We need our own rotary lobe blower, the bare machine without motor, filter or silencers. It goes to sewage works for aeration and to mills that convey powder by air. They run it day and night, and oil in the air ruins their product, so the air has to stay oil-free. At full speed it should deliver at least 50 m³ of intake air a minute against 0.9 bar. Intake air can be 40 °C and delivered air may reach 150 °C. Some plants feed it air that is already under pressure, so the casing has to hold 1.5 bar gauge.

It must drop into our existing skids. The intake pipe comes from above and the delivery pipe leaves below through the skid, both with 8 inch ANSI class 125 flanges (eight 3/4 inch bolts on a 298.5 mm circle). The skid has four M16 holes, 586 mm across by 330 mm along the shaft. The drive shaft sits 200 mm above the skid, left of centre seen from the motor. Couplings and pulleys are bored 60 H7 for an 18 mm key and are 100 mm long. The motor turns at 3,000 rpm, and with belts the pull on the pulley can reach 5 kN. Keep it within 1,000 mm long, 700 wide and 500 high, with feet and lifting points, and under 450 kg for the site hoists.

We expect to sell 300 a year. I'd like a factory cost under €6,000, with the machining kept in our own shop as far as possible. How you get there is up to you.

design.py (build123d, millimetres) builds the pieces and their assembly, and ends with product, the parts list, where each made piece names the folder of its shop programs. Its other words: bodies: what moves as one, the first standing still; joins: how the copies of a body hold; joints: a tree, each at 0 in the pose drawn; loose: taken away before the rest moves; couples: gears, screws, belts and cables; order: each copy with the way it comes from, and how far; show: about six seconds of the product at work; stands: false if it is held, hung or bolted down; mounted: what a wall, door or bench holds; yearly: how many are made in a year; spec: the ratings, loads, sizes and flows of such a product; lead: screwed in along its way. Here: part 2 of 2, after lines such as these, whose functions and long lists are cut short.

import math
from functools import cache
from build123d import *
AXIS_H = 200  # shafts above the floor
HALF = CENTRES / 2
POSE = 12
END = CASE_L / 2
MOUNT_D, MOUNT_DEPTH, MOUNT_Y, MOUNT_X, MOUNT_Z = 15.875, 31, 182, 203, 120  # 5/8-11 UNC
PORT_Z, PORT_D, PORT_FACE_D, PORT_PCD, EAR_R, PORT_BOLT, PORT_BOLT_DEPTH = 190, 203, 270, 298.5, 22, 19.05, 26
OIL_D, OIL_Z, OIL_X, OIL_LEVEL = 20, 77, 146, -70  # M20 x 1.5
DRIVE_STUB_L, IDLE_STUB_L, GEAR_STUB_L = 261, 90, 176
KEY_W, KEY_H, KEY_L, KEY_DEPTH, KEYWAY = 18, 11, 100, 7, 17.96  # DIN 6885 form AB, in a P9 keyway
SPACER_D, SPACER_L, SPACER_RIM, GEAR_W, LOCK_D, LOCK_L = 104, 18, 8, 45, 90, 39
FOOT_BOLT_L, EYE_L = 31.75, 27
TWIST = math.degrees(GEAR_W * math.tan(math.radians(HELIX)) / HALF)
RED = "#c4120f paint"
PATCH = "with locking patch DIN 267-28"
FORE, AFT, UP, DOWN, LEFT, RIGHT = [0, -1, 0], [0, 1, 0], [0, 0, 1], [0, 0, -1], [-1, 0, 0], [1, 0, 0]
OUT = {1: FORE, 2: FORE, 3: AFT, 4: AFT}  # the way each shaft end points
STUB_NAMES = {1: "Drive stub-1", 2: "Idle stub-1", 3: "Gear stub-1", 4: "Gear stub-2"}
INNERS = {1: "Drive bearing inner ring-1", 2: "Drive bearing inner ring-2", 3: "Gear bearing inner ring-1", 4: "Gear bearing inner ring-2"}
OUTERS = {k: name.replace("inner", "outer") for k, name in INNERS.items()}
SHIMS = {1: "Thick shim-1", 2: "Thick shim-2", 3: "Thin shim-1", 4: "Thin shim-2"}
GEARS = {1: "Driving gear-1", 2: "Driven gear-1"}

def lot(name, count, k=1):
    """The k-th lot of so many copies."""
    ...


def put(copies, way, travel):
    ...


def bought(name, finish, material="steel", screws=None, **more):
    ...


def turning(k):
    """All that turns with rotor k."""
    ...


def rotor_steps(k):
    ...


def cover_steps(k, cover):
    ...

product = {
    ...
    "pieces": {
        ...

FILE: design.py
        **{f"Gear bearing {part} ring": bought("spherical roller bearing 22312/C3, 60 x 130 x 46", "ground steel", "bearing steel 100Cr6") for part in ("inner", "outer")},
        "Locking assembly": bought("keyless locking assembly 60 x 90, self-centring taper clamp, 8 screws M8, 2500 N m", "blackened steel", "steel C45"),
        "Lip seal": bought("rotary shaft seal 75 x 95 x 10, type A, FKM", "#7a0c0a rubber", "rubber FKM"),

        "Plug": bought("hexagon screw plug M20x1.5 with captive seal", RED, screws=(OIL_D, 14)),
        "Drain plug": bought("magnetic drain plug M20x1.5 with captive seal", RED, screws=(OIL_D, 18)),
        "Breather": bought("breather and filler plug M20x1.5 with captive seal", "zinc steel", screws=(OIL_D, 12)),  # its filter and the gap under its cap are not drawn
        "Sight glass": bought("oil sight glass M20x1.5 with captive seal", "zinc steel", screws=(OIL_D, 10)),
        "Sight glass window": bought("oil sight glass M20x1.5 with captive seal", "#8d9484 glass", "glass"),
        "Foot bolt": bought(f"hexagon bolt 5/8-11 UNC x 1 1/4, grade 5, {PATCH}", RED, screws=(MOUNT_D, FOOT_BOLT_L)),
        "Eyebolt": bought("eye bolt, DIN 580 pattern, 5/8-11 UNC, 700 kg, forged steel C15E", RED, "forged steel C15E", screws=(MOUNT_D, EYE_L)),
    },
    "bodies": {
        "frame": ["Case-1"],
        "drive rotor": [*turning(1), "Key-1", "Flinger hub-1", "Drive flinger-1", *lot("Flinger screw", 4), "Wear ring-1", "Gear flinger-1", "Flinger washer-1", "Flinger bolt-1"],
        "driven rotor": [*turning(2), "Circlip-1"],
        "film": ["Port film-1"],
    },
    "joins": [
        *[[name, STUB_NAMES[n], "press"] for n in OUT for name in (f"Rotor-{2 - n % 2}", f"Seal sleeve-{n}", f"Slinger-{n}", INNERS[n])],  # all rings, also flinger hub and wear ring, are shrunk on
        *[[name, f"End plate-{(n + 1) // 2}", "press"] for n in OUT for name in (f"Seal insert-{n}", OUTERS[n])],
        *[[f"O-ring-{n}", f"Seal sleeve-{n}", "press"] for n in OUT],  # it lies in its groove, and the shaft squeezes it by 19%
        *[[name, f"Seal insert-{n}", "press"] for n in OUT for name in lot("Piston ring", 3, n)],  # held by their own spring, and free to creep along the bore
        *[[pin, name, "press"] for n in OUT for pin in lot("Stub pin", 2, n) for name in (STUB_NAMES[n], f"Rotor-{2 - n % 2}")],
        *[[f"Locking assembly-{k}", name, "clamp"] for k in GEARS for name in (GEARS[k], STUB_NAMES[k + 2])],
        *[[name, "Drive stub-1", "press"] for name in ("Flinger hub-1", "Wear ring-1", "Key-1")],
        *[[name, "Case-1", "press"] for name in lot("Dowel", 4)], *[[name, "End plate-1", "press"] for name in lot("Cover dowel", 2)],
        ["Lip seal-1", "Drive cover-1", "press"], ["Circlip-1", "Idle stub-1", "snap"],
    ],
    "joints": [
        {"name": "film", "type": "slide", "on": "frame", "moves": "film", "at": [0, 0, AXIS_H + PORT_Z], "axis": UP, "range": [0, 220], "loose": True},
        {"name": "drive", "type": "hinge", "on": "frame", "moves": "drive rotor", "at": [-HALF, 0, AXIS_H], "axis": FORE},
        {"name": "driven", "type": "hinge", "on": "frame", "moves": "driven rotor", "at": [HALF, 0, AXIS_H], "axis": FORE},
    ],
    "couples": [{"follows": "driven", "drive": "drive", "ratio": -1, "between": [GEARS[2], GEARS[1]]}],
    "order": [
        {"put": ["Case-1"]},
        put("Foot-1", LEFT, 20), put(lot("Foot bolt", 2), LEFT, 40), put("Foot-2", RIGHT, 20), put(lot("Foot bolt", 2, 2), RIGHT, 40), put("Eyebolt shim-1", UP, 20), put(lot("Eyebolt", 2), UP, 30),
        put(lot("Dowel", 2), FORE, 30), put(lot("Dowel", 2, 2), AFT, 30), put(lot("Stud", 20), FORE, 30), put(lot("Stud", 20, 2), AFT, 30), put("Case shim-2", AFT, 140),
        *[{"group": f"plate {k}", "steps": [{"put": [f"End plate-{k}"]}, put(lot("Seal insert", 2, k), OUT[2 * k], 90)]} for k in (1, 2)],
        put("@plate 2", AFT, 140), put(lot("Plate screw", 4, 2), AFT, 120),  # these hold each plate whenever its cover is off
        rotor_steps(1), rotor_steps(2), put(["@rotor 1", "@rotor 2"], FORE, 720),
        put("Case shim-1", FORE, 280), put("@plate 1", FORE, 280), put(lot("Plate screw", 4), FORE, 120),
        *[put(copies, OUT[n], 220) for n in OUT for copies in (f"Slinger-{n}", SHIMS[n], [INNERS[n], OUTERS[n]])],
        put(lot("Clamp plate", 2), AFT, 90), put(lot("Clamp screw", 8), AFT, 90), put(lot("Gear spacer", 2), AFT, 90),
        put(GEARS[1], AFT, 70), {**put(GEARS[2], AFT, 70), "lead": -360 / TWIST * GEAR_W, "at": [HALF, 0, AXIS_H]}, put(lot("Locking assembly", 2), AFT, 70),  # the lobes are timed before these are drawn tight
        put("Gear flinger-1", AFT, 20), put("Flinger washer-1", AFT, 20), put("Flinger bolt-1", AFT, 40),
        put("Circlip-1", FORE, 20), put("Flinger hub-1", FORE, 190), put("Drive flinger-1", FORE, 190), put(lot("Flinger screw", 4), FORE, 190), put("Wear ring-1", FORE, 190),
        put(lot("Cover dowel", 2), FORE, 30),
        {"group": "drive cover", "steps": [{"put": ["Drive cover-1"]}, put("Lip seal-1", FORE, 20)]},
        *cover_steps(1, "@drive cover"), *cover_steps(2, "Gear cover-1"),
        put(lot("Drain plug", 2), DOWN, 20), put(["Plug-2", "Plug-4"], RIGHT, 20), put([*lot("Sight glass", 2), *lot("Sight glass window", 2)], LEFT, 20),
        put(["Plug-1", "Plug-3", *lot("Breather", 2)], UP, 20), put("Key-1", [-math.sin(math.radians(POSE)), 0, math.cos(math.radians(POSE))], 20), put("Port film-1", UP, 20),
    ],
    "show": [{"move": {"film": 220}, "seconds": 1.5}, {"move": {"drive": 1080}, "seconds": 4.5, "steady": True}],
    "stands": False, "mounted": lot("Foot", 2),
    "spec": {
        "grams": 400000,
        "loads": [{"joint": "drive", "newton_metres": 363}, {"on": "Drive stub-1", "newtons": 5560, "way": LEFT, "at": [-HALF, -END - DRIVE_STUB_L + KEY_L / 2, AXIS_H]}, {"in": "Case-1", "bar": 1.72}],
        "mates": [["Case-1", f"PCD {PORT_PCD}"]],
        "flows": [{"of": "air", "bar": 1.03, "in": [0, 0, AXIS_H + PORT_Z - 10], "out": [0, 0, AXIS_H - PORT_Z + 10]}],
    },
}
